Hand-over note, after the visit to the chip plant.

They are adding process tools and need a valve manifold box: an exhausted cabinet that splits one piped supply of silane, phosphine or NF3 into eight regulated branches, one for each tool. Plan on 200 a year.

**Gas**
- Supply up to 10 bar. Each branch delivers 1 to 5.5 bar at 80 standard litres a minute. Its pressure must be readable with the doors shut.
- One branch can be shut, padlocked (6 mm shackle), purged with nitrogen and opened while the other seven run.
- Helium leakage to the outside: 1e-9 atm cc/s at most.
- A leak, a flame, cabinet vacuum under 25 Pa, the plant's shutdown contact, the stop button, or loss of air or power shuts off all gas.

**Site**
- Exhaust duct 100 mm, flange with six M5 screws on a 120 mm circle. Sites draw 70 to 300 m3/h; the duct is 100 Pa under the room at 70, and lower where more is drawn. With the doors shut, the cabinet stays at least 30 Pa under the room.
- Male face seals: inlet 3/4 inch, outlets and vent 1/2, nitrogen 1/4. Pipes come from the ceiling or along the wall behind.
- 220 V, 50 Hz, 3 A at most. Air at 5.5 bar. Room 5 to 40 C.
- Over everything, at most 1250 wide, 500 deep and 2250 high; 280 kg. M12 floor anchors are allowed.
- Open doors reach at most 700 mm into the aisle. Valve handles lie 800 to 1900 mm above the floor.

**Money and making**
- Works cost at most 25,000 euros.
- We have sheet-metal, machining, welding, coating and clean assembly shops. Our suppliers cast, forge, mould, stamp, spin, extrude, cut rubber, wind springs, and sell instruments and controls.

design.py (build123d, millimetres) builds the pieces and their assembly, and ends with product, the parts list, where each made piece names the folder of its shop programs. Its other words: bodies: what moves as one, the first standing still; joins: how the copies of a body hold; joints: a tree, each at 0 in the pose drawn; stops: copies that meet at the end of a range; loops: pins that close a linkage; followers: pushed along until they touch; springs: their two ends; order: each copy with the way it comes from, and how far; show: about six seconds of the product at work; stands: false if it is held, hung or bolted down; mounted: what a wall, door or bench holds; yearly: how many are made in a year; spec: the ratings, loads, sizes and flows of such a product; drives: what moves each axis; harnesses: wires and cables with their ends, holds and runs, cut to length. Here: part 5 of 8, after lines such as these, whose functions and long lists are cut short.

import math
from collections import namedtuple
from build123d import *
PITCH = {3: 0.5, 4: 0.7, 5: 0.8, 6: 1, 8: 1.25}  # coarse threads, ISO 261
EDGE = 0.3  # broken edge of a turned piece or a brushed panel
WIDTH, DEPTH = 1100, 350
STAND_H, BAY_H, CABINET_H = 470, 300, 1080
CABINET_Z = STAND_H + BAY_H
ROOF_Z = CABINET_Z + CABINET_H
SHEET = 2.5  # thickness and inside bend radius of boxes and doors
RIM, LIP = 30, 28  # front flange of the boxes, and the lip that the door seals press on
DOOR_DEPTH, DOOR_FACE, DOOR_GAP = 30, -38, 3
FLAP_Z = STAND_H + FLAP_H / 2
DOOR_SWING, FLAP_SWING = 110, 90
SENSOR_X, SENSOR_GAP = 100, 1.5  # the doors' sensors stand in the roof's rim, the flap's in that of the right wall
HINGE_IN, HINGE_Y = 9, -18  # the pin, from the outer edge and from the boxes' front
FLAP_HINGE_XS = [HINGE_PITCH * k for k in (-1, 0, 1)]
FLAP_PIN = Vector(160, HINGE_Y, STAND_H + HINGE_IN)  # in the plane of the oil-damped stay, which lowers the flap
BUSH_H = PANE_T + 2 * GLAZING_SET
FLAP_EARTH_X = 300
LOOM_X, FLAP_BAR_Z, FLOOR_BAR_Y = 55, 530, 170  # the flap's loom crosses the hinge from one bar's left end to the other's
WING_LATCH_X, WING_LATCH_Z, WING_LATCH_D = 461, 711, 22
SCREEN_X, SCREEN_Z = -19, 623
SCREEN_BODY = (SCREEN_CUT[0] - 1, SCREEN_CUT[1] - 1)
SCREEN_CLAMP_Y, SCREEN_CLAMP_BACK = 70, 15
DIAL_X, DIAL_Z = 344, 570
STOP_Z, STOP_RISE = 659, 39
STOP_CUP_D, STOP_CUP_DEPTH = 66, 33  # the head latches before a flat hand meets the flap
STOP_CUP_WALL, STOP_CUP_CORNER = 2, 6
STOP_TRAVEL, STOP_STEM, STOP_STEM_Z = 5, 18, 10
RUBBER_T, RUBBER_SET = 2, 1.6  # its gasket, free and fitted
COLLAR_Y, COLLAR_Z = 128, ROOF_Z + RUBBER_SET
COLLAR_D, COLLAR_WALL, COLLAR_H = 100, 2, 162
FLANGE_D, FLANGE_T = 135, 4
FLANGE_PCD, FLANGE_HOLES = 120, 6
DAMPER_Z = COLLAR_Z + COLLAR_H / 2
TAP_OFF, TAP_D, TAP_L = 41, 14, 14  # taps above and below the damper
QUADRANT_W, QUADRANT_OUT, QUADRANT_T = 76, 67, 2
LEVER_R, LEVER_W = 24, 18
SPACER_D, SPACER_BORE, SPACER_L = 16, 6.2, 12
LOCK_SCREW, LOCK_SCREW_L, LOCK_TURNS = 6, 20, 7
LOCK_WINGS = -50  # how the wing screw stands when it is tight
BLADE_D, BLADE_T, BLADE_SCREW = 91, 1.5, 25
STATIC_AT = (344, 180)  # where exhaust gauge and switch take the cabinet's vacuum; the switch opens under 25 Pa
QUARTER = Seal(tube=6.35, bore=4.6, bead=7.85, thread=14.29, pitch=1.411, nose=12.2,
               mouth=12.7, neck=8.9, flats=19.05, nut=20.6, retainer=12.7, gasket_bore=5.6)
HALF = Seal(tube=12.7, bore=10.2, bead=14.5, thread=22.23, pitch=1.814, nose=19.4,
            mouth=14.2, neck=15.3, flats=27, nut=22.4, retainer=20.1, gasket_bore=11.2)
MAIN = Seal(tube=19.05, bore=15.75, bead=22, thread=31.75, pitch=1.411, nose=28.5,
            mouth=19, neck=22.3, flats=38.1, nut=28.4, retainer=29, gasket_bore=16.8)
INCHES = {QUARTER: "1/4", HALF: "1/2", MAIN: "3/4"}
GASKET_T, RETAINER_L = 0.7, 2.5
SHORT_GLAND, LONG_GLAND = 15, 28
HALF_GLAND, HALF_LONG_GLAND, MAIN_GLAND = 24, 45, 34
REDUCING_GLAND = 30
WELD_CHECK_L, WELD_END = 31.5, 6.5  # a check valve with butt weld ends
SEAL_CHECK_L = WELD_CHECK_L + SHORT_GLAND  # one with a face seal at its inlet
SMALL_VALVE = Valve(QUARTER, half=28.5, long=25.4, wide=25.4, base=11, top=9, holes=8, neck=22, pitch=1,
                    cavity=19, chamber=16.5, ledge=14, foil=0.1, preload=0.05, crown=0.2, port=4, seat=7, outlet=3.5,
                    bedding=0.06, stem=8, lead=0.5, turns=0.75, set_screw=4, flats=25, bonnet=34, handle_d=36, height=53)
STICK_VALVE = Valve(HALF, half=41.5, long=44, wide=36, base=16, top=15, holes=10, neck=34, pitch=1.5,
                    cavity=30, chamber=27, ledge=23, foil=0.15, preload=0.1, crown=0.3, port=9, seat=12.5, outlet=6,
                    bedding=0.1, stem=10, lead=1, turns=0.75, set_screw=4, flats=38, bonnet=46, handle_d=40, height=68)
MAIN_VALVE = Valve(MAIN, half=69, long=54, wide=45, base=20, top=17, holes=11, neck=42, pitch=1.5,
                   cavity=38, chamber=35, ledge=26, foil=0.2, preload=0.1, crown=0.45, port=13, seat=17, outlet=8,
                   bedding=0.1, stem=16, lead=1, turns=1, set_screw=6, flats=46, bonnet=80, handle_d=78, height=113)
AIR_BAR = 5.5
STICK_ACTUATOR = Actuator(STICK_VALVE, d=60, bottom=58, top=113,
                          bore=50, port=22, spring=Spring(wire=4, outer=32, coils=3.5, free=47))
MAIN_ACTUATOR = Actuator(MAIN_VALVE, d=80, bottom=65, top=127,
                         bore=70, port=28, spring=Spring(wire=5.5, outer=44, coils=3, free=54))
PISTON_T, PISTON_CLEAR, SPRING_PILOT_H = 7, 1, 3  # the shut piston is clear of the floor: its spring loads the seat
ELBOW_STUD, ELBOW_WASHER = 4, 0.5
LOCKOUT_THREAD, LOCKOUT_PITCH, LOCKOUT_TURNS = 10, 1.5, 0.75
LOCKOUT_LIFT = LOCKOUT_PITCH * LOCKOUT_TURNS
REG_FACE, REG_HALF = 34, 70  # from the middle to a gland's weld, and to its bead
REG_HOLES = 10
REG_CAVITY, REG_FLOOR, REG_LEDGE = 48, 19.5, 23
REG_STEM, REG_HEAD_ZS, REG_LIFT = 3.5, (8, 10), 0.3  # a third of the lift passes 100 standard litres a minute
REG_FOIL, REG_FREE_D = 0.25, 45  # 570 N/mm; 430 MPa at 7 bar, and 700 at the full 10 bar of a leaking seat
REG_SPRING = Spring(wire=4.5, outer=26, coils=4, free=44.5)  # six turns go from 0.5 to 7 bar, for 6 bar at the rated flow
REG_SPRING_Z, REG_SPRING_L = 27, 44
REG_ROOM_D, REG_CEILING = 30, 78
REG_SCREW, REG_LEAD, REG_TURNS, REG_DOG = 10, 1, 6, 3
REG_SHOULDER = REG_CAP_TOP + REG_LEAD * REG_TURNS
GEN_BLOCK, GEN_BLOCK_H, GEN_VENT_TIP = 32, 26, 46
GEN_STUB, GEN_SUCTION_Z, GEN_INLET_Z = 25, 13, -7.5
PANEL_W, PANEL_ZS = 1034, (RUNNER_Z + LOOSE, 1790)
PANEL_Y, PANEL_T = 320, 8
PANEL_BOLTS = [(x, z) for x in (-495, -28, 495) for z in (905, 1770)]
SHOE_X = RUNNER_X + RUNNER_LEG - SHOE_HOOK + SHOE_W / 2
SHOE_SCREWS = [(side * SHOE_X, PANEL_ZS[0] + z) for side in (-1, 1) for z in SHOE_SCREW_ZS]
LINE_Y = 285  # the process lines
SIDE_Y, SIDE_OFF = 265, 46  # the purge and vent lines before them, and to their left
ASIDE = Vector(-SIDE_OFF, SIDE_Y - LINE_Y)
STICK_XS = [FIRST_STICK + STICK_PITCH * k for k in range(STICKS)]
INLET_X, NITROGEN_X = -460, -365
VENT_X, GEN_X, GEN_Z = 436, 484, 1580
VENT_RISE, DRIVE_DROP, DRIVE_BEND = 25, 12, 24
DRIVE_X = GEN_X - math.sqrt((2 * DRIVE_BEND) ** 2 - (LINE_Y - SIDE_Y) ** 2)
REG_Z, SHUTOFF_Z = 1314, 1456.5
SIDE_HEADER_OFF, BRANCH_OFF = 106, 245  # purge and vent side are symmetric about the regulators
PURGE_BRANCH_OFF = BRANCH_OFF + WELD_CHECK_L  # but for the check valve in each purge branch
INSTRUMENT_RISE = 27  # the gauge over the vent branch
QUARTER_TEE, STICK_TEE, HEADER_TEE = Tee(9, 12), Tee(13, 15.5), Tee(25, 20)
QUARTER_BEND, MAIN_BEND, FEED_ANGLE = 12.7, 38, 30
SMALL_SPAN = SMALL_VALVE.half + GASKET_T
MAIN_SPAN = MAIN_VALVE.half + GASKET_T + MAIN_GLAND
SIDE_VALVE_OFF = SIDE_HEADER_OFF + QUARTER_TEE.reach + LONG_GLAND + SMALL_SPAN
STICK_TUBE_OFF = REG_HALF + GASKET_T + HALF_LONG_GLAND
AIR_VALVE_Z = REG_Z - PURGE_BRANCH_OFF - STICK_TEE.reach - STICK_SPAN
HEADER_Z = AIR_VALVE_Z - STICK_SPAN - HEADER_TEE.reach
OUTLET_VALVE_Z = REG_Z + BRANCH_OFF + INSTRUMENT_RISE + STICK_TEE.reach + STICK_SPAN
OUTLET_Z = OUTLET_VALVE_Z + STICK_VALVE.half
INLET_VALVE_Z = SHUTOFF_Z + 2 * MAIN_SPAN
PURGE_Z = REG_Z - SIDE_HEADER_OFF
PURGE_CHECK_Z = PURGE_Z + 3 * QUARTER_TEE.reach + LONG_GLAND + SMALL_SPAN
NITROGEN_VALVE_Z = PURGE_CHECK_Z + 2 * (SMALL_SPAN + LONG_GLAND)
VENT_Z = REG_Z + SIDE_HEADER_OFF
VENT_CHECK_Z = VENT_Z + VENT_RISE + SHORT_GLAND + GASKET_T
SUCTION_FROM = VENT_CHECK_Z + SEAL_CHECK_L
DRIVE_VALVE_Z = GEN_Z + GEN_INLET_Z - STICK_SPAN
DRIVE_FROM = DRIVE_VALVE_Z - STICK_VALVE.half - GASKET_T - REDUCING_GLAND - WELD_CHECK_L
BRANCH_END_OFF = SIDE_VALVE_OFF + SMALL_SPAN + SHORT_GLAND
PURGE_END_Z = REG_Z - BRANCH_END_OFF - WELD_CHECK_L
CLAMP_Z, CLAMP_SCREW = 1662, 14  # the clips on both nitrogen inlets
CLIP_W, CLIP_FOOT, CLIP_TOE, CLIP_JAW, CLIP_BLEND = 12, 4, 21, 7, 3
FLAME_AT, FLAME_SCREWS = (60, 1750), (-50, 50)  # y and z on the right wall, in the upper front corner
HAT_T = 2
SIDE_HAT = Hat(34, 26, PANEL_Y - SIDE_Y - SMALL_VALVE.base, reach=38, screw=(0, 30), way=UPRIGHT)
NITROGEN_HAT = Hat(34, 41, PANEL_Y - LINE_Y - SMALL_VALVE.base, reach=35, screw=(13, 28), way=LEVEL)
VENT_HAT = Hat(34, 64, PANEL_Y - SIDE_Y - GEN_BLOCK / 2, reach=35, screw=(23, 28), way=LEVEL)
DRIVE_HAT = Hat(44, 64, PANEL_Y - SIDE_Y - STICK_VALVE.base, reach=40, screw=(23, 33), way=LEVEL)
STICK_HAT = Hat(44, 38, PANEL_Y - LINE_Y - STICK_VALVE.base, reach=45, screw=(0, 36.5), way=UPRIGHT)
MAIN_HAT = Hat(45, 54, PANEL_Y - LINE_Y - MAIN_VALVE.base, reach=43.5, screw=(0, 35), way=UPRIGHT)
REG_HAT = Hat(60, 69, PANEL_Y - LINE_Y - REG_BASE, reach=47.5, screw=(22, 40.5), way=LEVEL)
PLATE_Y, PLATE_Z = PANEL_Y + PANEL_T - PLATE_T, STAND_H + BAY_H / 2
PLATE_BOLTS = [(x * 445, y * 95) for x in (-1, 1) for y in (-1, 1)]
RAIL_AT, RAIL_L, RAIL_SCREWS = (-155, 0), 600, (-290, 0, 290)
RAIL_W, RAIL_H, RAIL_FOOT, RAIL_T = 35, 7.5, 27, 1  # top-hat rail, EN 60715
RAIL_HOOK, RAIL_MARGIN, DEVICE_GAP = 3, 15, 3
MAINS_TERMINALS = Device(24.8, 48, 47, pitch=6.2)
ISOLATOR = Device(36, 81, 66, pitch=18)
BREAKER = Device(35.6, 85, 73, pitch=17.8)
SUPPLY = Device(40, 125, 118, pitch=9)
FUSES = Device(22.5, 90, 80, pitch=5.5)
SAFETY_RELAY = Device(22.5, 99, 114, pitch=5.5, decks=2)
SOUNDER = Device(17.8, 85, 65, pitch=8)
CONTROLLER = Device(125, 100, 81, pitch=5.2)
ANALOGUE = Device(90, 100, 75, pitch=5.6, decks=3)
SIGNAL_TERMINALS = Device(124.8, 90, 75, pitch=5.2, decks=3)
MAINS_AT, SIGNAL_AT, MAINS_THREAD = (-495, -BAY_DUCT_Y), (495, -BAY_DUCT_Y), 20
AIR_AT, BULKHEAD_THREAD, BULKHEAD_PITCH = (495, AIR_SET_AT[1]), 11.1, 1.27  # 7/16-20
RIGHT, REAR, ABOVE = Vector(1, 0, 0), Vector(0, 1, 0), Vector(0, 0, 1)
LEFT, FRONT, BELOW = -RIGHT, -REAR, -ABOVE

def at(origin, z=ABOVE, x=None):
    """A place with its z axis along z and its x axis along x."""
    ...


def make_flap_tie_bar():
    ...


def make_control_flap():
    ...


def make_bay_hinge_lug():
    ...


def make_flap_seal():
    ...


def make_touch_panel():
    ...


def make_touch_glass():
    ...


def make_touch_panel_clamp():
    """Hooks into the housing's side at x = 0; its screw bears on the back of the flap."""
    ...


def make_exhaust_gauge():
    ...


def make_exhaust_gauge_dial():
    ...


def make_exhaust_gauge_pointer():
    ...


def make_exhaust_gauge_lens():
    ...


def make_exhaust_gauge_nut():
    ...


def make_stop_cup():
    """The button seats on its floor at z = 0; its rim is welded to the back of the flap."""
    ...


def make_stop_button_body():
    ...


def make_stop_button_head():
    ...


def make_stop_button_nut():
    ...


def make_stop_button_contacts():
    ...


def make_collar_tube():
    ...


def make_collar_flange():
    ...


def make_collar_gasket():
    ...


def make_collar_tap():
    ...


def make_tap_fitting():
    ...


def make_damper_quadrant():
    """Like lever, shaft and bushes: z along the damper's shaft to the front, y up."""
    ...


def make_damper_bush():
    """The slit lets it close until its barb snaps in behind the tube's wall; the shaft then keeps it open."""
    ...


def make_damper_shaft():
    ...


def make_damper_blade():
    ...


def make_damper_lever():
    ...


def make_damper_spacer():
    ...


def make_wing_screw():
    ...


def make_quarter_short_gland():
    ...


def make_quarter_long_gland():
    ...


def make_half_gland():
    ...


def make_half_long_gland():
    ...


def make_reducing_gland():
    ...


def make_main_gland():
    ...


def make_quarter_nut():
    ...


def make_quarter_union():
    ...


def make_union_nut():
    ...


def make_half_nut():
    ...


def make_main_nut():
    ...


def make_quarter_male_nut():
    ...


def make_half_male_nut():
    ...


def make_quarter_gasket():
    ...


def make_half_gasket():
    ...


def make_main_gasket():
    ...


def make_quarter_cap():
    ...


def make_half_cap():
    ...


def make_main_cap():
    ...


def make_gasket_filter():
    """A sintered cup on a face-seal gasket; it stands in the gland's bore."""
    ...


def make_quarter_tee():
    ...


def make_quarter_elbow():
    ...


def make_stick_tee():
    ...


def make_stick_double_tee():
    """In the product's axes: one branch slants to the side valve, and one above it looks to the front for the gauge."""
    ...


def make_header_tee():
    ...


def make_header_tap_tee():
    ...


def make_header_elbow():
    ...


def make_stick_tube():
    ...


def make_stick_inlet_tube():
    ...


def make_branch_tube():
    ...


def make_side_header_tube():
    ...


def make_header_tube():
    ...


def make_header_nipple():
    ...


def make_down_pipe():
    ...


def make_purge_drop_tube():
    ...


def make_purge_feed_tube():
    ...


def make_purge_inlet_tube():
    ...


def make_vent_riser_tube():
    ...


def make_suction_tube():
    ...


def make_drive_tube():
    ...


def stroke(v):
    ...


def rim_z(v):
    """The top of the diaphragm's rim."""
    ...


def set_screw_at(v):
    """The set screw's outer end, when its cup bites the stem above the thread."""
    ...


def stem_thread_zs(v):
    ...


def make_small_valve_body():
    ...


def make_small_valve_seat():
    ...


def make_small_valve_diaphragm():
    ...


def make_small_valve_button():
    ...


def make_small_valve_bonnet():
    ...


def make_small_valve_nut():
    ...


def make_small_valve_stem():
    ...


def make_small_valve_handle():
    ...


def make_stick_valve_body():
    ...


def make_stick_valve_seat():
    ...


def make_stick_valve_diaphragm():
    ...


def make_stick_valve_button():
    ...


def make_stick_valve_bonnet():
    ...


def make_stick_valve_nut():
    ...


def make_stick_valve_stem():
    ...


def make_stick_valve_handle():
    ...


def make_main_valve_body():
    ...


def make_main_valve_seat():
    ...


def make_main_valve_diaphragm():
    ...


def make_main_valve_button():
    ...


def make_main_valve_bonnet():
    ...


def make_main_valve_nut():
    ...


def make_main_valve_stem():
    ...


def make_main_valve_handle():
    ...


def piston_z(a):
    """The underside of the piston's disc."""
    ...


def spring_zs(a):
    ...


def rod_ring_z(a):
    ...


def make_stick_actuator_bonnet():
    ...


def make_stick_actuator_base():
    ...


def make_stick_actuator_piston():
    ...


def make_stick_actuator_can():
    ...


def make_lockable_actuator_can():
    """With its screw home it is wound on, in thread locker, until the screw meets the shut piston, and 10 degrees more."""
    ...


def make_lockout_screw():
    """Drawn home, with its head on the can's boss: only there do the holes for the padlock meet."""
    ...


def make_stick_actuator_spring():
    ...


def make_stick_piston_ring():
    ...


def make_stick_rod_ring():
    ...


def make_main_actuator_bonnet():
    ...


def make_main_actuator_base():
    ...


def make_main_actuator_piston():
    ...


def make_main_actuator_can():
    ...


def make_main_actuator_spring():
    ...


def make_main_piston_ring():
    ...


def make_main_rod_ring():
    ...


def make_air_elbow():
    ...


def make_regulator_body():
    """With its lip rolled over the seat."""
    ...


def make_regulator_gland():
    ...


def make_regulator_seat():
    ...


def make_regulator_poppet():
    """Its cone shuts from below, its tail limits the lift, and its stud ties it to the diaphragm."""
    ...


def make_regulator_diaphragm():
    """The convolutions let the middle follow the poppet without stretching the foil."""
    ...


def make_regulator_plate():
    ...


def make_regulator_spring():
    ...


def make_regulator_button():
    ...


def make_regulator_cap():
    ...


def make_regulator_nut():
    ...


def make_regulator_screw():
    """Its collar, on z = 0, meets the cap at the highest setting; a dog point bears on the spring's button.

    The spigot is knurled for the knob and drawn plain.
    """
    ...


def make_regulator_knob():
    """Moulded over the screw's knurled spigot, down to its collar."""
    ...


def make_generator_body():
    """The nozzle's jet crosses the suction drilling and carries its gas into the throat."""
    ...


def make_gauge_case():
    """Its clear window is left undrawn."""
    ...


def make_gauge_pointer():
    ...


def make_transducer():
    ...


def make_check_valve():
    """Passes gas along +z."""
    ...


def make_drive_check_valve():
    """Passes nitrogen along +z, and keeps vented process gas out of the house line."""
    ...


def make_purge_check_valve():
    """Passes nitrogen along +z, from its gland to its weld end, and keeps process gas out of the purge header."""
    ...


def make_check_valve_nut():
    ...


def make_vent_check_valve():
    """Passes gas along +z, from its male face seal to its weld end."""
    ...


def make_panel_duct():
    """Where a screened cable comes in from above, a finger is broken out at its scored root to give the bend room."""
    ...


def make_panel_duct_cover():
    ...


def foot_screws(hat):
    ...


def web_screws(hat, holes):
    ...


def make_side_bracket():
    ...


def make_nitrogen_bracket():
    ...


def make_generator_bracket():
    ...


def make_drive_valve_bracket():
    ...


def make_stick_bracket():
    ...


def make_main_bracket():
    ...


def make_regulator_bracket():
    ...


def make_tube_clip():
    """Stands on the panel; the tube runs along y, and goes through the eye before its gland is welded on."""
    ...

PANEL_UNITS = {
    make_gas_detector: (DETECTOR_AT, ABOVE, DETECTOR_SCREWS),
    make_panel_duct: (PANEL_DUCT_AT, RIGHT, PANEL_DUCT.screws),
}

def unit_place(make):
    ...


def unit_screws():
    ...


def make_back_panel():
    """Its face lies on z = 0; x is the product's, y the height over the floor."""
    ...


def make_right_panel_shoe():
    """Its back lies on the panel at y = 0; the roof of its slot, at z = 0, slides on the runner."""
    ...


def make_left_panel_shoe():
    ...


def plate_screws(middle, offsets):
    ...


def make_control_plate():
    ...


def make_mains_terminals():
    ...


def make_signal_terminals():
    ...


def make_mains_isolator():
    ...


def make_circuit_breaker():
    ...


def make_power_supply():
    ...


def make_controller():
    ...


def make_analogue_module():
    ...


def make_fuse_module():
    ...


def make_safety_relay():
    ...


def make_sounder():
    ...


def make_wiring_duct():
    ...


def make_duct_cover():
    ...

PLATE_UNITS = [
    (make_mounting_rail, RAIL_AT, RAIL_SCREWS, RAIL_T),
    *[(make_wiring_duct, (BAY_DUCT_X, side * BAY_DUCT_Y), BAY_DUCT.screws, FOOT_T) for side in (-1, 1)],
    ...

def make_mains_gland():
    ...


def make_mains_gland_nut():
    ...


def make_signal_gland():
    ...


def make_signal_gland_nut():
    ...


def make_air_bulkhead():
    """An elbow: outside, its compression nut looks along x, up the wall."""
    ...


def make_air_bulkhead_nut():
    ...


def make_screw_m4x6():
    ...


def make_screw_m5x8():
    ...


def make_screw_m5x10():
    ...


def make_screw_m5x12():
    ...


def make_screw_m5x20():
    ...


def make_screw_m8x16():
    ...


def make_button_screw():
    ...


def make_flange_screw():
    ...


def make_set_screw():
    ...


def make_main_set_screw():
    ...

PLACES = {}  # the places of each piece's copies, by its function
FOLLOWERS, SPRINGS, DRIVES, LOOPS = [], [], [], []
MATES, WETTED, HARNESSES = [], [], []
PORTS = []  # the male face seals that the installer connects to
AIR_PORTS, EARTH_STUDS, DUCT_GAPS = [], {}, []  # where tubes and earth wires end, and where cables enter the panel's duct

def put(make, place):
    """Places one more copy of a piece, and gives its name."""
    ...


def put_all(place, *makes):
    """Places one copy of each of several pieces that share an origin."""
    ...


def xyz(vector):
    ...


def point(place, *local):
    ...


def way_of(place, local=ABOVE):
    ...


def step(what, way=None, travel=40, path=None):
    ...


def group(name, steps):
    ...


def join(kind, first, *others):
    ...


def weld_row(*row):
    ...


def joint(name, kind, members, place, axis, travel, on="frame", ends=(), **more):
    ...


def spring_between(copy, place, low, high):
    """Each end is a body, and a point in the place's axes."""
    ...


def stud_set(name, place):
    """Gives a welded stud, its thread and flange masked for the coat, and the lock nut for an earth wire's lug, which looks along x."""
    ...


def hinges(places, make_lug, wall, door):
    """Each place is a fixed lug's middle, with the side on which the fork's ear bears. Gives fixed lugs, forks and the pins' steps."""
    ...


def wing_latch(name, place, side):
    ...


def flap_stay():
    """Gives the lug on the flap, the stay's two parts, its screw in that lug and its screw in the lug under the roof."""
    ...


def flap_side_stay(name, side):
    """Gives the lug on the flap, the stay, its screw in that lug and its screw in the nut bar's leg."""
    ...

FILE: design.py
def control_flap(floor):
    def face(x, z, depth=0):
        return at((x, DOOR_FACE + depth, z), FRONT)

    def inside(x, z, depth=0):
        return at((x, DOOR_FACE + SHEET + depth, z), REAR)

    flap = put(make_control_flap, face(0, FLAP_Z))
    places = [at((x, HINGE_Y, FLAP_PIN.Z), RIGHT, BELOW) for x in FLAP_HINGE_XS]
    fixed, lugs, pins = hinges([(place, RIGHT) for place in places], make_bay_hinge_lug, floor, flap)
    stud, nut = stud_set("flap", inside(FLAP_EARTH_X, FLAP_Z) * Rot(0, 0, 90))
    bar = put(make_flap_tie_bar, inside(LOOM_X, FLAP_BAR_Z))
    seal = put(make_flap_seal, inside(0, STAND_H + BAY_H / 2))
    screen_at, dial_at, stop_at = face(SCREEN_X, SCREEN_Z), face(DIAL_X, DIAL_Z), face(DIAL_X, STOP_Z, STOP_CUP_DEPTH)
    cup = put(make_stop_cup, stop_at)
    screen = [put(make_touch_panel, screen_at), put(make_touch_glass, screen_at)]
    clamps = [put(make_touch_panel_clamp, screen_at * at((side * SCREEN_BODY[0] / 2, y, 0), ABOVE, RIGHT * side))
              for side in (-1, 1) for y in (-SCREEN_CLAMP_Y, SCREEN_CLAMP_Y)]
    dial = put_all(dial_at, make_exhaust_gauge, make_exhaust_gauge_lens, make_exhaust_gauge_dial, make_exhaust_gauge_pointer)
    button, head, contacts = put_all(stop_at, make_stop_button_body, make_stop_button_head, make_stop_button_contacts)
    nuts = [nut, put(make_exhaust_gauge_nut, inside(DIAL_X, DIAL_Z)),
            put(make_stop_button_nut, stop_at * at((0, 0, -STOP_CUP_WALL), BELOW))]
    join("weld", flap, *lugs, stud, cup, bar)
    join("snap", screen[0], *clamps)
    join("press", *dial[2:])
    for bonded in ((flap, seal), screen, dial[:3]):
        join("glue", *bonded)
    members = [flap, *lugs, stud, bar, *nuts, seal, cup, *screen, *clamps, *dial, button, contacts]
    joint("flap", "hinge", members, (0, HINGE_Y, FLAP_PIN.Z), RIGHT, (0, FLAP_SWING),
          ends=[(seal, floor)], after={"left wing latch": 90, "right wing latch": 90}, holds_by="hand")
    joint("stop button", "slide", [head], stop_at.position, REAR, (0, STOP_TRAVEL), on="flap",
          ends=[None, (head, button)], holds_by=[head, button])
    stay_lug, stay, on_flap, on_roof = flap_stay()
    join("weld", flap, stay_lug)
    members += [stay_lug, on_flap]
    steps = [step(flap), step([*lugs, stay_lug, stud, cup], REAR), step(bar, REAR), step(seal, REAR, 60),
             step(screen, FRONT, 60), step(clamps[:2], LEFT, 20), step(clamps[2:], RIGHT, 20),
             step(dial, FRONT, 70), step([button, head], FRONT, 70), step(nuts, REAR, 70), step(contacts, REAR)]
    for side, name in ((-1, "left wing latch"), (1, "right wing latch")):
        parts, latch_steps = wing_latch(name, face(side * WING_LATCH_X, WING_LATCH_Z), side)
        members += parts
        steps += latch_steps
    steps += [step(stay, RIGHT), step(on_flap, RIGHT)]
    last = [step(on_roof, RIGHT)]  # the flap is opened for the stays' last screws
    for side, name in ((-1, "left flap stay"), (1, "right flap stay")):
        stay_lug, stay, on_flap, on_bar = flap_side_stay(name, side)
        join("weld", flap, stay_lug)
        members += [stay_lug, on_flap]
        steps.insert(1, step(stay_lug, REAR))
        steps += [step(stay, REAR), step(on_flap, path=[RIGHT * side * 12, REAR * 40])]
        last.append(step(on_bar, LEFT * side, 20))
    return fixed, [step(group("flap", steps), path=[BELOW * 22.5, FRONT * 400]), *pins, *last]


def exhaust_collar():
    middle = Pos(0, COLLAR_Y, DAMPER_Z)
    axis = middle * at((0, 0, 0), FRONT)
    tube, quadrant = put(make_collar_tube, middle), put(make_damper_quadrant, axis)
    low, high = (put(make_collar_flange, Pos(0, COLLAR_Y, z)) for z in (COLLAR_Z, COLLAR_Z + COLLAR_H - FLANGE_T))
    tap_places = [middle * at((COLLAR_D / 2, 0, way * TAP_OFF), RIGHT) for way in (-1, 1)]
    taps = [put(make_collar_tap, place) for place in tap_places]
    fittings = [put(make_tap_fitting, place * Pos(0, 0, TAP_L)) for place in tap_places]
    bushes = [put(make_damper_bush, middle * at((0, 0, 0), way)) for way in (FRONT, REAR)]
    shaft, lever, blade = put(make_damper_shaft, axis), put(make_damper_lever, axis), put(make_damper_blade, middle)
    screws = [put(make_screw_m4x6, middle * Pos(0, way * BLADE_SCREW, BLADE_T / 2)) for way in (-1, 1)]  # with thread locker
    lock_at = axis * Pos(-LEVER_R, 0, QUADRANT_OUT)
    spacer, wing = put(make_damper_spacer, lock_at), put(make_wing_screw, lock_at * Pos(0, 0, SPACER_L) * Rot(0, 0, LOCK_WINGS))
    MATES.append([high, f"PCD {FLANGE_PCD}"])  # the exhaust duct is bolted on here
    join("weld", tube, low, high, quadrant, *taps)  # TIG
    join("snap", tube, *bushes)
    joint("damper", "hinge", [shaft, lever, blade, *screws, spacer], middle.position, REAR, (0, 90),
          ends=[(wing, quadrant)] * 2, after={"damper lock": 180}, holds_by=[lever, quadrant])
    joint("damper lock", "screw", [wing], lock_at.position, FRONT, (0, 360 * LOCK_TURNS), on="damper",
          ends=[(wing, spacer)], pitch=PITCH[LOCK_SCREW], comes_out=True)
    built = group("exhaust collar", [
        step(tube), step(low, BELOW), step(high, ABOVE), step(quadrant, FRONT), step(taps, RIGHT), step(fittings, RIGHT),
        step(bushes[0], path=[FRONT * 4, BELOW * 30, FRONT * 40]), step(bushes[1], REAR),
        step(lever, path=[BELOW * 30, FRONT * 30]), step(shaft, REAR, 150),
        step(blade, ABOVE, 100), step(screws, ABOVE, 100), step(spacer, FRONT), step(wing, FRONT)])
    seal = put(make_collar_gasket, Pos(0, COLLAR_Y, ROOF_Z - (RUBBER_T - RUBBER_SET) / 2))
    steps = [step(seal, ABOVE), step(built, ABOVE)]
    for place in PolarLocations(FLANGE_PCD / 2, FLANGE_HOLES):
        bolt = put(make_button_screw, Pos(0, COLLAR_Y, COLLAR_Z + FLANGE_T) * place)
        steps.append(step(bolt, path=[ABOVE * 20, place.position]))
    return steps


# ---- Gas panel. Every weld in a line is an orbital butt weld under argon.
# The headers are welded on a jig that holds the pitch of their glands.

def on_panel(x, y, z, flow):
    return at((x, y, z), FRONT, flow)


def field_port(copy, seal, tip):
    """A male end that looks up at the roof entries."""
    PORTS.append((seal, tip))
    MATES.append([copy, f"face seal {INCHES[seal]} male", xyz(tip), xyz(ABOVE)])


def bracket_under(place, make, hat, holes):
    """Gives the steps that screw a bracket under a body, and the screws of its feet."""
    place = at((place.position.X, PANEL_Y - hat.height, place.position.Z), FRONT, hat.way)
    screws = [put(make_screw_m5x8, place * at((x, y, -HAT_T), BELOW)) for x, y in web_screws(hat, holes)]
    feet = [put(make_flange_screw, place * Pos(screw)) for screw in foot_screws(hat)]
    return [step(put(make, place), REAR), step(screws, REAR, 60)], feet


VALVE_PIECES = {
    SMALL_VALVE: (make_small_valve_body, make_small_valve_seat, make_small_valve_diaphragm, make_small_valve_button,
                  make_small_valve_nut, make_small_valve_bonnet, make_small_valve_stem, make_small_valve_handle),
    STICK_VALVE: (make_stick_valve_body, make_stick_valve_seat, make_stick_valve_diaphragm, make_stick_valve_button,
                  make_stick_valve_nut, make_stick_valve_bonnet, make_stick_valve_stem, make_stick_valve_handle),
    MAIN_VALVE: (make_main_valve_body, make_main_valve_seat, make_main_valve_diaphragm, make_main_valve_button,
                 make_main_valve_nut, make_main_valve_bonnet, make_main_valve_stem, make_main_valve_handle),
}
ACTUATOR_PIECES = {
    STICK_ACTUATOR: (make_stick_actuator_bonnet, make_stick_actuator_base, make_stick_actuator_piston, make_stick_actuator_can,
                     make_stick_actuator_spring, make_stick_piston_ring, make_stick_rod_ring),
    MAIN_ACTUATOR: (make_main_actuator_bonnet, make_main_actuator_base, make_main_actuator_piston, make_main_actuator_can,
                    make_main_actuator_spring, make_main_piston_ring, make_main_rod_ring),
}
BRACKETS = {SIDE_HAT: make_side_bracket, NITROGEN_HAT: make_nitrogen_bracket, STICK_HAT: make_stick_bracket,
            DRIVE_HAT: make_drive_valve_bracket, MAIN_HAT: make_main_bracket}


def wetted_end(name, v, place):
    """The diaphragm's own spring keeps the button against stem or rod, so that it goes in and out with them."""
    body, seat, diaphragm, button, nut = put_all(place, *VALVE_PIECES[v][:5])
    join("stake", seat, body)
    spring_between(diaphragm, place, ("frame", 0, 0, v.ledge), (name, 0, 0, rim_z(v) + stroke(v)))
    WETTED.extend((body, seat, diaphragm))
    return body, seat, button, nut, [step(body), step(seat, FRONT), step(diaphragm, FRONT), step(button, FRONT)]


def hand_valve(name, v, place, hat):
    """Gives the valve on its bracket, the screws of the feet, and its body.

    On the leak tester the stem is turned in until the valve seals, and on by the bedding; then the handle is run down onto the
    bonnet, on thread locker, and its set screw tightened.
    """
    body, _, button, nut, steps = wetted_end(name, v, place)
    top = at(place.position, FRONT, BELOW)
    bonnet_copy, stem, handle = put_all(top, *VALVE_PIECES[v][5:])
    screw = put(make_main_set_screw if v is MAIN_VALVE else make_set_screw, top * at(set_screw_at(v), RIGHT))  # with thread locker
    joint(name, "screw", [stem, handle, screw, button], point(top, 0, 0, stem_thread_zs(v)[0]), REAR, (0, 360 * v.turns),
          ends=[(stem, bonnet_copy), (handle, bonnet_copy)], pitch=v.lead)
    works = group(f"{name} bonnet", [step(bonnet_copy), step(stem, REAR, v.height)])
    mount, feet = bracket_under(place, BRACKETS[hat], hat, v.holes)
    return group(name, [*steps, step(works, FRONT), step(nut, FRONT, v.height), step(handle, FRONT), step(screw, BELOW, 50),
                        *mount]), feet, body


def air_drive(name, cylinder, piston, bore, rod):
    """Single acting: the rating is the air's force, which opens; the spring against it shuts."""
    force = round(AIR_BAR / 10 * math.pi / 4 * (bore ** 2 - rod ** 2), -1)
    DRIVES.append({"joint": name, "by": [cylinder, piston], "rated": force, "peak": force, "speed": 10, "brake": False})


def air_valve(name, a, place, hat, lockable=False):
    """The actuator is closed on the bench, its base held by the flats; by these it is screwed onto the bonnet. The elbow goes in last."""
    v, makes = a.valve, list(ACTUATOR_PIECES[a])
    if lockable:
        makes[makes.index(make_stick_actuator_can)] = make_lockable_actuator_can
    body, seat, button, nut, steps = wetted_end(name, v, place)
    top = at(place.position, FRONT, LEFT)
    low, high = spring_zs(a)
    heights = (0, 0, 0, 0, low, piston_z(a) + PISTON_T / 2, rod_ring_z(a))
    bonnet_copy, base, piston, can, spring, piston_ring, rod_ring = (put(make, top * Pos(0, 0, z)) for make, z in zip(makes, heights))
    elbow_at = at(point(top, a.port, 0, a.bottom), REAR, BELOW)
    AIR_PORTS.append(elbow_at)
    joint(name, "slide", [piston, piston_ring, rod_ring, button], point(top, 0, 0, piston_z(a)), REAR, (0, stroke(v)),
          ends=[(piston, can), (button, seat)])
    spring_between(spring, top, (name, 0, 0, low), ("frame", 0, 0, high))
    air_drive(name, base, piston, a.bore, v.stem)
    sealed = group(f"{name} piston", [step(piston), step(piston_ring, REAR, 70), step(rod_ring, REAR, 70)])
    mount, feet = bracket_under(place, BRACKETS[hat], hat, v.holes)
    actuator = group(f"{name} actuator", [step(base), step(sealed, FRONT, 80), step(spring, FRONT, 50), step(can, FRONT, 80)])
    steps += [step(bonnet_copy, FRONT), step(nut, FRONT, 80), step(actuator, FRONT, 60),
              step(put(make_air_elbow, elbow_at), path=[REAR * (ELBOW_STUD + 1), LEFT * 40])]
    if lockable:
        screw = put(make_lockout_screw, top * Pos(0, 0, LOCKOUT_LIFT) * Rot(0, 0, 360 * LOCKOUT_TURNS))
        joint(f"{name} lockout", "screw", [screw], point(top, 0, 0, a.top), REAR, (0, 360 * LOCKOUT_TURNS), ends=[None, (screw, can)],
              pitch=LOCKOUT_PITCH, after={name: stroke(v)})  # from free to home; backed off further, the screw runs out
        steps.append(step(screw, FRONT))
    return group(name, [*steps, *mount]), feet, body


def nut_on(gland_copy, make_nut, place, length):
    """The nut goes over the weld end before that is welded."""
    WETTED.append(gland_copy)
    return group(f"{gland_copy} with nut", [step(gland_copy), step(put(make_nut, place), way_of(place), length + 25)])


GLANDS = {
    (QUARTER, SHORT_GLAND): make_quarter_short_gland,
    (QUARTER, LONG_GLAND): make_quarter_long_gland,
    (HALF, HALF_GLAND): make_half_gland,
    (HALF, HALF_LONG_GLAND): make_half_long_gland,
    (HALF, REDUCING_GLAND): make_reducing_gland,
    (MAIN, MAIN_GLAND): make_main_gland,
}
FEMALE_NUTS = {QUARTER: make_quarter_nut, HALF: make_half_nut, MAIN: make_main_nut}
MALE_NUTS = {QUARTER: make_quarter_male_nut, HALF: make_half_male_nut}
CAPS = {QUARTER: make_quarter_cap, HALF: make_half_cap, MAIN: make_main_cap}
GASKETS = {QUARTER: make_quarter_gasket, HALF: make_half_gasket, MAIN: make_main_gasket}


class Spool:
    """A weldment of tubes, fittings and glands, built on from its first piece."""

    def __init__(self, name):
        self.name, self.steps, self.gaskets = name, [], []

    def weld(self, onto, make, place, way=None):
        copy = put(make, place)
        WETTED.append(copy)
        self.steps.append(step(copy, way if onto else None, 15))
        if onto:
            weld_row(onto, copy)
        return copy

    def end(self, onto, seal, length, weld_at, way, male=False, bare=False, filtered=False):
        """A gland with its nut and gasket, from the weld outward along way."""
        place = at(Vector(weld_at) + way * length, -way)
        copy = put(GLANDS[seal, length], place)
        self.steps.append(step(nut_on(copy, (MALE_NUTS if male else FEMALE_NUTS)[seal], place, length), way if onto else None, 15))
        if onto:
            weld_row(onto, copy)
        if not bare:
            self.clip(copy, make_gasket_filter if filtered else GASKETS[seal], place)
        return copy

    def clip(self, onto, make, place):
        clipped = put(make, place)
        join("clamp", onto, clipped)
        self.gaskets.append(step(clipped, -way_of(place)))

    def check_valve(self, onto, weld_at, way):
        """An end that only lets gas in, from the weld outward along way."""
        place = at(Vector(weld_at) + way * SEAL_CHECK_L, -way)
        valve, nut = put_all(place, make_purge_check_valve, make_check_valve_nut)
        WETTED.append(valve)
        weld_row(onto, valve)
        self.steps.append(step([valve, nut], way, 15))
        self.clip(valve, make_quarter_gasket, place)

    def done(self):
        return group(self.name, self.steps + self.gaskets)


def gauge_on(spool, tee, weld_at):
    spool.end(tee, QUARTER, LONG_GLAND, weld_at, FRONT)
    place = at(Vector(weld_at) + FRONT * (LONG_GLAND + GASKET_T), FRONT)
    case, needle = put_all(place, make_gauge_case, make_gauge_pointer)
    join("press", case, needle)
    return step([case, needle], FRONT, 100)


def transducer_on(spool, tee, weld_at):
    spool.end(tee, QUARTER, SHORT_GLAND, weld_at, FRONT)
    place = at(Vector(weld_at) + FRONT * (SHORT_GLAND + GASKET_T), FRONT)
    return step(put(make_transducer, place), FRONT, 120)


def coupler(name, seal, length, weld_at):
    """Two glands back to back, between two male ends."""
    spool = Spool(name)
    spool.end(spool.end(None, seal, length, weld_at, BELOW), seal, length, weld_at, ABOVE)
    return spool.done()


def purge_union(middle):
    spool, ends = Spool("purge union"), [at(middle + way * LONG_GLAND, -way) for way in (BELOW, ABOVE)]
    union = put(make_quarter_union, Pos(middle))
    WETTED.append(union)
    spool.steps.append(step([union, *[put(make_union_nut, end) for end in ends]]))
    for end in ends:
        spool.clip(union, make_quarter_gasket, end)
    return spool.done()


def regulator(name, place):
    body = put(make_regulator_body, place)
    steps = [step(body)]
    for way in (BELOW, ABOVE):
        gland_at = at(place.position + way * REG_HALF, -way, REAR)
        gland_copy = put(make_regulator_gland, gland_at)
        weld_row(body, gland_copy)
        steps.append(step(nut_on(gland_copy, make_half_nut, gland_at, REG_HALF - REG_FACE), way))
    poppet, seat, diaphragm, plate, button, nut = put_all(
        place, make_regulator_poppet, make_regulator_seat, make_regulator_diaphragm,
        make_regulator_plate, make_regulator_button, make_regulator_nut)
    top = at(point(place, 0, 0, REG_SHOULDER), FRONT, BELOW)
    cap, screw, knob = put(make_regulator_cap, place), put(make_regulator_screw, top), put(make_regulator_knob, top)
    spring = put(make_regulator_spring, place * Pos(0, 0, REG_SPRING_Z))
    join("overmould", screw, knob)
    WETTED.extend((body, poppet, seat, diaphragm))
    join("stake", seat, body)
    joint(name, "screw", [screw, knob, button], point(place, 0, 0, REG_CEILING), REAR, (0, 360 * REG_TURNS),
          ends=[None, (screw, cap)], pitch=REG_LEAD)  # the range of settings; backed off further, the screw runs out
    joint(f"{name} poppet", "slide", [poppet, plate], point(place, 0, 0, REG_LEDGE), REAR, (0, REG_LIFT),
          ends=[(poppet, seat), (poppet, body)], holds_by="load")
    spring_between(spring, place, (f"{name} poppet", 0, 0, REG_SPRING_Z), (name, 0, 0, REG_SPRING_Z + REG_SPRING_L))
    rim, hub = (REG_FREE_D / 2, 0, REG_LEDGE), (REG_SPRING.outer / 2 - EDGE, 0, REG_LEDGE + REG_FOIL)
    spring_between(diaphragm, place, ("frame", *rim), (f"{name} poppet", *hub))
    adjuster = group(f"{name} adjuster", [step(screw), step(knob, FRONT)])
    mount, feet = bracket_under(at(place.position, FRONT, RIGHT), make_regulator_bracket, REG_HAT, REG_HOLES)
    steps += [step(copy, FRONT) for copy in (poppet, seat, diaphragm, plate, spring, button)]
    return group(name, [*steps, step(cap, FRONT, 70), step(nut, FRONT, 100), step(adjuster, FRONT, 50), *mount]), feet


def purge_spool(name, x):
    """From the regulator down to the air valve, with the branch to the purge valve."""
    spool, middle, out = Spool(name), Vector(x, LINE_Y, REG_Z), ASIDE.normalized()
    tube_from, fork = middle + BELOW * STICK_TUBE_OFF, middle + BELOW * PURGE_BRANCH_OFF
    tube = spool.weld(None, make_stick_inlet_tube, at(tube_from, BELOW))
    spool.end(tube, HALF, HALF_LONG_GLAND, tube_from, ABOVE, male=True)
    tee = spool.weld(tube, make_stick_tee, at(fork, ABOVE, out), BELOW)
    spool.end(tee, HALF, HALF_GLAND, fork + BELOW * STICK_TEE.reach, BELOW, filtered=True)
    branch = spool.weld(tee, make_branch_tube, at(fork + out * STICK_TEE.reach, out, ABOVE), out)
    spool.check_valve(branch, (x - SIDE_OFF, SIDE_Y, PURGE_END_Z), ABOVE)
    return spool.done()


def vent_spool(name, x):
    """From the regulator up to the outlet valve, with the branch to the vent valve and the gauge for the delivery pressure."""
    spool, middle, out = Spool(name), Vector(x, LINE_Y, REG_Z), ASIDE.normalized()
    tube_from, fork = middle + ABOVE * STICK_TUBE_OFF, middle + ABOVE * BRANCH_OFF
    tap = fork + ABOVE * INSTRUMENT_RISE
    tube = spool.weld(None, make_stick_tube, at(tube_from, ABOVE))
    spool.end(tube, HALF, HALF_LONG_GLAND, tube_from, BELOW, male=True)
    tee = spool.weld(tube, make_stick_double_tee, Pos(fork), ABOVE)
    spool.end(tee, HALF, HALF_GLAND, tap + ABOVE * STICK_TEE.reach, ABOVE, filtered=True)
    branch = spool.weld(tee, make_branch_tube, at(fork + out * STICK_TEE.reach, out, BELOW), out)
    spool.end(branch, QUARTER, SHORT_GLAND, middle + ASIDE + ABOVE * BRANCH_END_OFF, BELOW)
    gauge = gauge_on(spool, tee, tap + FRONT * STICK_TEE.reach)
    return spool.done(), gauge


def stick(n, x):
    """Gives the stick, screwed together on the bench, and the screws of its brackets."""
    core, feet = regulator(f"regulator {n}", on_panel(x, LINE_Y, REG_Z, ABOVE))
    inlet = air_valve(f"air valve {n}", STICK_ACTUATOR, on_panel(x, LINE_Y, AIR_VALVE_Z, ABOVE), STICK_HAT, lockable=True)
    outlet = hand_valve(f"outlet valve {n}", STICK_VALVE, on_panel(x, LINE_Y, OUTLET_VALVE_Z, ABOVE), STICK_HAT)
    field_port(outlet[2], HALF, (x, LINE_Y, OUTLET_Z))
    lower, (upper, gauge) = purge_spool(f"purge spool {n}", x), vent_spool(f"vent spool {n}", x)
    steps = [step(core)]
    for way, duty, spool, isolation in ((BELOW, "purge", lower, inlet), (ABOVE, "vent", upper, outlet)):
        side = hand_valve(f"{duty} valve {n}", SMALL_VALVE, on_panel(x - SIDE_OFF, SIDE_Y, REG_Z + way.Z * SIDE_VALVE_OFF, BELOW), SIDE_HAT)
        steps += [step(spool, way), step(isolation[0], way), step(side[0], -way, 20)]
        feet += isolation[1] + side[1]
    return group(f"stick {n}", [*steps, gauge]), feet


def side_header(spool, last, z, branch_way, run):
    """Tees with a gland at each side valve, welded on from last along run; the end is an elbow."""
    for x in STICK_XS[::int(run.X)]:
        middle, is_end = Vector(x - SIDE_OFF, SIDE_Y, z), x == STICK_XS[::int(run.X)][-1]
        last = spool.weld(last, make_quarter_elbow if is_end else make_quarter_tee, at(middle, run, branch_way), run)
        spool.end(last, QUARTER, LONG_GLAND, middle + branch_way * QUARTER_TEE.reach, branch_way)
        if not is_end:
            last = spool.weld(last, make_side_header_tube, at(middle + run * QUARTER_TEE.reach, run), run)
    return spool.done()

def purge_header():
    spool, middle, reach = Spool("purge header"), Vector(NITROGEN_X, LINE_Y, PURGE_Z), QUARTER_TEE.reach
    out = RIGHT.rotate(Axis.Z, -FEED_ANGLE)
    tee = spool.weld(None, make_quarter_tee, at(middle, ABOVE, out))
    spool.end(tee, QUARTER, LONG_GLAND, middle + BELOW * reach, BELOW)
    gauge_tee = spool.weld(tee, make_quarter_tee, at(middle + ABOVE * 2 * reach, ABOVE, FRONT), ABOVE)
    spool.end(gauge_tee, QUARTER, LONG_GLAND, middle + ABOVE * 3 * reach, ABOVE)
    gauge = gauge_on(spool, gauge_tee, middle + ABOVE * 2 * reach + FRONT * reach)
    feed = spool.weld(tee, make_purge_feed_tube, at(middle + out * reach, out, ABOVE.cross(out)), out)
    return side_header(spool, feed, PURGE_Z, BELOW, RIGHT), gauge


def vent_header():
    spool = Spool("vent header")
    riser = spool.weld(None, make_vent_riser_tube, at((STICK_XS[-1] - SIDE_OFF + QUARTER_TEE.reach, SIDE_Y, VENT_Z), RIGHT, ABOVE))
    spool.end(riser, QUARTER, SHORT_GLAND, (VENT_X, SIDE_Y, VENT_Z + VENT_RISE), ABOVE)
    return side_header(spool, riser, VENT_Z, ABOVE, LEFT)


def process_header():
    spool, reach = Spool("process header"), HEADER_TEE.reach
    top, tap = Vector(INLET_X, LINE_Y, SHUTOFF_Z - MAIN_SPAN), Vector(NITROGEN_X, LINE_Y, HEADER_Z)
    last = spool.weld(None, make_down_pipe, at(top, BELOW, RIGHT))
    spool.end(last, MAIN, MAIN_GLAND, top, ABOVE)
    last = spool.weld(last, make_header_tap_tee, at(tap, RIGHT, ABOVE), RIGHT)
    drop = spool.weld(last, make_purge_drop_tube, Pos(tap + ABOVE * reach), ABOVE)
    spool.check_valve(drop, (NITROGEN_X, LINE_Y, PURGE_END_Z), ABOVE)
    last = spool.weld(last, make_header_tap_tee, at(tap + RIGHT * 2 * reach, RIGHT, FRONT), RIGHT)
    transducer = transducer_on(spool, last, tap + RIGHT * 2 * reach + FRONT * reach)
    last = spool.weld(last, make_header_nipple, at(tap + RIGHT * 3 * reach, RIGHT), RIGHT)
    for x in STICK_XS:
        middle, is_end = Vector(x, LINE_Y, HEADER_Z), x == STICK_XS[-1]
        last = spool.weld(last, make_header_elbow if is_end else make_header_tee, at(middle, RIGHT, ABOVE), RIGHT)
        spool.end(last, HALF, HALF_GLAND, middle + ABOVE * reach, ABOVE)
        if not is_end:
            last = spool.weld(last, make_header_tube, at(middle + RIGHT * reach, RIGHT), RIGHT)
    return spool.done(), transducer


def nitrogen_inlet(name, make_tube, place, seal, length, x, checked=False):
    """A tube from a female end, through its clip, up to a male port level with the outlets. Gives it and the clip's screw."""
    spool, weld_at, flow = Spool(name), place.position, -way_of(place)
    tube = last = spool.weld(None, make_tube, place)
    if checked:
        last, weld_at = spool.weld(tube, make_drive_check_valve, at(weld_at, flow), flow), weld_at + flow * WELD_CHECK_L
    spool.end(last, seal, length, weld_at, flow)
    spool.steps.append(step(put(make_tube_clip, at((x, PANEL_Y, CLAMP_Z), FRONT)), ABOVE))
    port = spool.end(tube, QUARTER, LONG_GLAND, (x, LINE_Y, OUTLET_Z - LONG_GLAND), ABOVE, male=True, bare=True)
    field_port(port, QUARTER, (x, LINE_Y, OUTLET_Z))
    return spool.done(), put(make_screw_m5x12, at((x + CLAMP_SCREW, PANEL_Y - CLIP_FOOT, CLAMP_Z), FRONT))


def drive_line():
    """The generator's air valve with its nitrogen inlet and check valve. Gives them and their screws."""
    valve, feet, _ = air_valve("generator", STICK_ACTUATOR, on_panel(GEN_X, SIDE_Y, DRIVE_VALVE_Z, ABOVE), DRIVE_HAT)
    start = at((GEN_X, SIDE_Y, DRIVE_FROM), BELOW, (DRIVE_X - GEN_X, LINE_Y - SIDE_Y, 0))
    inlet, screw = nitrogen_inlet("drive nitrogen inlet", make_drive_tube, start, HALF, REDUCING_GLAND, DRIVE_X, checked=True)
    return group("drive line", [step(valve), step(inlet, path=[BELOW * 25, LEFT * 60])]), [*feet, screw]


def vacuum_generator():
    """Its suction line and the gland to its air valve are welded on."""
    place, spool = Pos(GEN_X, SIDE_Y, GEN_Z), Spool("generator body with suction line")
    body = spool.weld(None, make_generator_body, place)
    spool.end(body, HALF, HALF_GLAND, point(place, 0, 0, GEN_INLET_Z), BELOW)
    suction = spool.weld(body, make_suction_tube, Pos(VENT_X, SIDE_Y, SUCTION_FROM), LEFT)
    spool.weld(suction, make_vent_check_valve, Pos(VENT_X, SIDE_Y, VENT_CHECK_Z), BELOW)
    field_port(body, HALF, point(place, 0, 0, GEN_VENT_TIP))
    mount, feet = bracket_under(place * Pos(0, 0, GEN_BLOCK_H / 2), make_generator_bracket, VENT_HAT, SMALL_VALVE.holes)
    return group("vacuum generator", [step(spool.done()), *mount]), feet


def gas_panel():
    """Built and leak tested in the clean room. A header is offered up from the front, then drawn onto its valves.
    A hoist's C-hook carries the finished panel until its shoes are on the runners. From there it can't tip: it is pushed home by
    its grips, and stands while its screws go in or come out.
    """
    def onto(what, way, lift=14):
        return step(what, path=[way * lift, FRONT * 200])

    def past_the_nuts(screws):
        return [step(screw, path=[FRONT * 12, way * 6, FRONT * 200]) for screw, way in zip(screws, (LEFT, RIGHT))]

    steps = [step(put(make_back_panel, at((0, PANEL_Y, 0), FRONT)))]
    shutoff, feet, _ = air_valve("main air valve", MAIN_ACTUATOR, on_panel(INLET_X, LINE_Y, SHUTOFF_Z, BELOW), MAIN_HAT)
    inlet, more_feet, inlet_body = hand_valve("main hand valve", MAIN_VALVE, on_panel(INLET_X, LINE_Y, INLET_VALVE_Z, BELOW), MAIN_HAT)
    field_port(inlet_body, MAIN, (INLET_X, LINE_Y, INLET_VALVE_Z + MAIN_VALVE.half))
    between = coupler("inlet coupler", MAIN, MAIN_GLAND, (INLET_X, LINE_Y, SHUTOFF_Z + MAIN_SPAN))
    steps.append(step(group("inlet line", [step(shutoff), step(between, ABOVE), step(inlet, ABOVE)]), FRONT, 200))
    steps += [step(screws, path=[FRONT * 12, (way + BELOW) * 15, FRONT * 200]) for screws, way in zip(zip(feet, more_feet), (RIGHT, LEFT))]
    purge_at, nitrogen_at = (on_panel(NITROGEN_X, LINE_Y, z, BELOW) for z in (REG_Z - SIDE_VALVE_OFF, NITROGEN_VALVE_Z))
    header_purge, screws, _ = hand_valve("header purge valve", SMALL_VALVE, purge_at, NITROGEN_HAT)
    steps += [step(header_purge, FRONT, 200), *past_the_nuts(screws)]
    for built, screws in [stick(n + 1, x) for n, x in enumerate(STICK_XS)] + [drive_line()]:
        steps += [step(built, FRONT, 200), step(screws, FRONT, 200)]
    (process, transducer), (purge, gauge) = process_header(), purge_header()
    steps += [onto(process, BELOW, 45), transducer, onto(purge, ABOVE), gauge, onto(vent_header(), BELOW)]
    nitrogen, nitrogen_feet, _ = hand_valve("nitrogen valve", SMALL_VALVE, nitrogen_at, NITROGEN_HAT)
    generator, generator_feet = vacuum_generator()
    inlet_from = Pos(NITROGEN_X, LINE_Y, NITROGEN_VALVE_Z + SMALL_SPAN + SHORT_GLAND)
    purge_inlet, clip_screw = nitrogen_inlet("purge nitrogen inlet", make_purge_inlet_tube, inlet_from, QUARTER, SHORT_GLAND, NITROGEN_X)
    steps += [onto(what, ABOVE, 20) for what in (
        put(make_check_valve, at((NITROGEN_X, LINE_Y, PURGE_CHECK_Z), BELOW)),
        purge_union(Vector(NITROGEN_X, LINE_Y, PURGE_CHECK_Z + SMALL_SPAN + LONG_GLAND)),
        nitrogen,
        purge_inlet,
        generator)]
    units = [put(make, unit_place(make)) for make in PANEL_UNITS]
    unit_feet = [put(make_screw_m5x10, place) for place in unit_screws()]
    steps += [*past_the_nuts(nitrogen_feet), step(units, FRONT, 200), step([clip_screw, *generator_feet, *unit_feet], FRONT, 250)]
    steps.append(step([put(CAPS[seal], Pos(Vector(tip) + ABOVE * GASKET_T)) for seal, tip in PORTS], ABOVE, 200))
    shoes = [put(make, Pos(side * SHOE_X, PANEL_Y, PANEL_ZS[0])) for side, make in ((-1, make_left_panel_shoe), (1, make_right_panel_shoe))]
    steps += [step(shoes, FRONT), step([put(make_screw_m5x20, at((x, PANEL_Y + PANEL_T, z), REAR)) for x, z in SHOE_SCREWS], REAR)]
    bolts = [put(make_screw_m8x16, at((x, PANEL_Y, z), FRONT)) for x, z in PANEL_BOLTS]
    return [step(group("gas panel", steps), FRONT, 400), step(bolts, FRONT, 400)]


# ---- Controls

PLATE = at((0, PLATE_Y, PLATE_Z), FRONT)
RAIL_ROW = [
    (make_mains_terminals, MAINS_TERMINALS),
    (make_mains_isolator, ISOLATOR),
    (make_circuit_breaker, BREAKER),
    (make_power_supply, SUPPLY),
    (make_fuse_module, FUSES),
    (make_safety_relay, SAFETY_RELAY),
    (make_sounder, SOUNDER),
    (make_controller, CONTROLLER),
    (make_analogue_module, ANALOGUE),
    (make_signal_terminals, SIGNAL_TERMINALS),
]
STATIC_PORT = at((*STATIC_AT, CABINET_Z), BELOW, REAR)
DOOR_SENSORS = [at((side * SENSOR_X, DOOR_FACE + SHEET + SENSOR_GAP, ROOF_Z - RIM / 2), FRONT) for side in (-1, 1)]
FLAP_SENSOR = at(((WIDTH - RIM) / 2, DOOR_FACE + SHEET + SENSOR_GAP, WING_LATCH_Z), FRONT)
FLAME_FOOT = at((WIDTH / 2 - SHEET - BUSH_H, *FLAME_AT), LEFT, ABOVE)
DEVICES = {}


def control_plate():
    steps, screws = [step(put(make_control_plate, PLATE))], []
    for make, middle, offsets, foot in PLATE_UNITS:
        steps.append(step(put(make, PLATE * Pos(middle)), FRONT, 80))
        screws += [put(make_screw_m5x8, PLATE * Pos(x, y, foot)) for x, y in plate_screws(middle, offsets)]
    steps.append(step(screws, FRONT, 80))
    x = RAIL_AT[0] - RAIL_L / 2 + RAIL_MARGIN
    for make, size in RAIL_ROW:
        place = PLATE * Pos(x + size.w / 2, RAIL_AT[1], RAIL_H)
        device = put(make, place)
        DEVICES[device] = place, size
        join("snap", "Mounting rail-1", device)
        steps.append(step(device, FRONT, 130))
        x += size.w + DEVICE_GAP
    bolts = [put(make_screw_m8x16, PLATE * Pos(bolt)) for bolt in PLATE_BOLTS]
    steps = [step(group("control plate", steps), FRONT, 400), step(bolts, FRONT, 400)]
    entries = ((make_mains_gland, make_mains_gland_nut, MAINS_AT), (make_signal_gland, make_signal_gland_nut, SIGNAL_AT),
               (make_air_bulkhead, make_air_bulkhead_nut, AIR_AT))
    for make, make_nut, (x, y) in entries:
        steps.append(step(put(make, at((x, DEPTH, PLATE_Z + y), REAR, ABOVE)), REAR))
        steps.append(step(put(make_nut, at((x, DEPTH - SHEET, PLATE_Z + y), FRONT)), FRONT, 400))
    return steps


def duct_covers():
    """They are snapped on when all lines are in. Gives the step for the cabinet, and that for the bay."""
    on_panel_duct = put(make_panel_duct_cover, unit_place(make_panel_duct))
    covers = [put(make_duct_cover, place) for place in PLACES[make_wiring_duct]]
    for duct, cover in zip(("Panel duct-1", "Wiring duct-1", "Wiring duct-2"), (on_panel_duct, *covers)):
        join("snap", duct, cover)
    return step(on_panel_duct, FRONT, 400), step(covers, FRONT, 400)
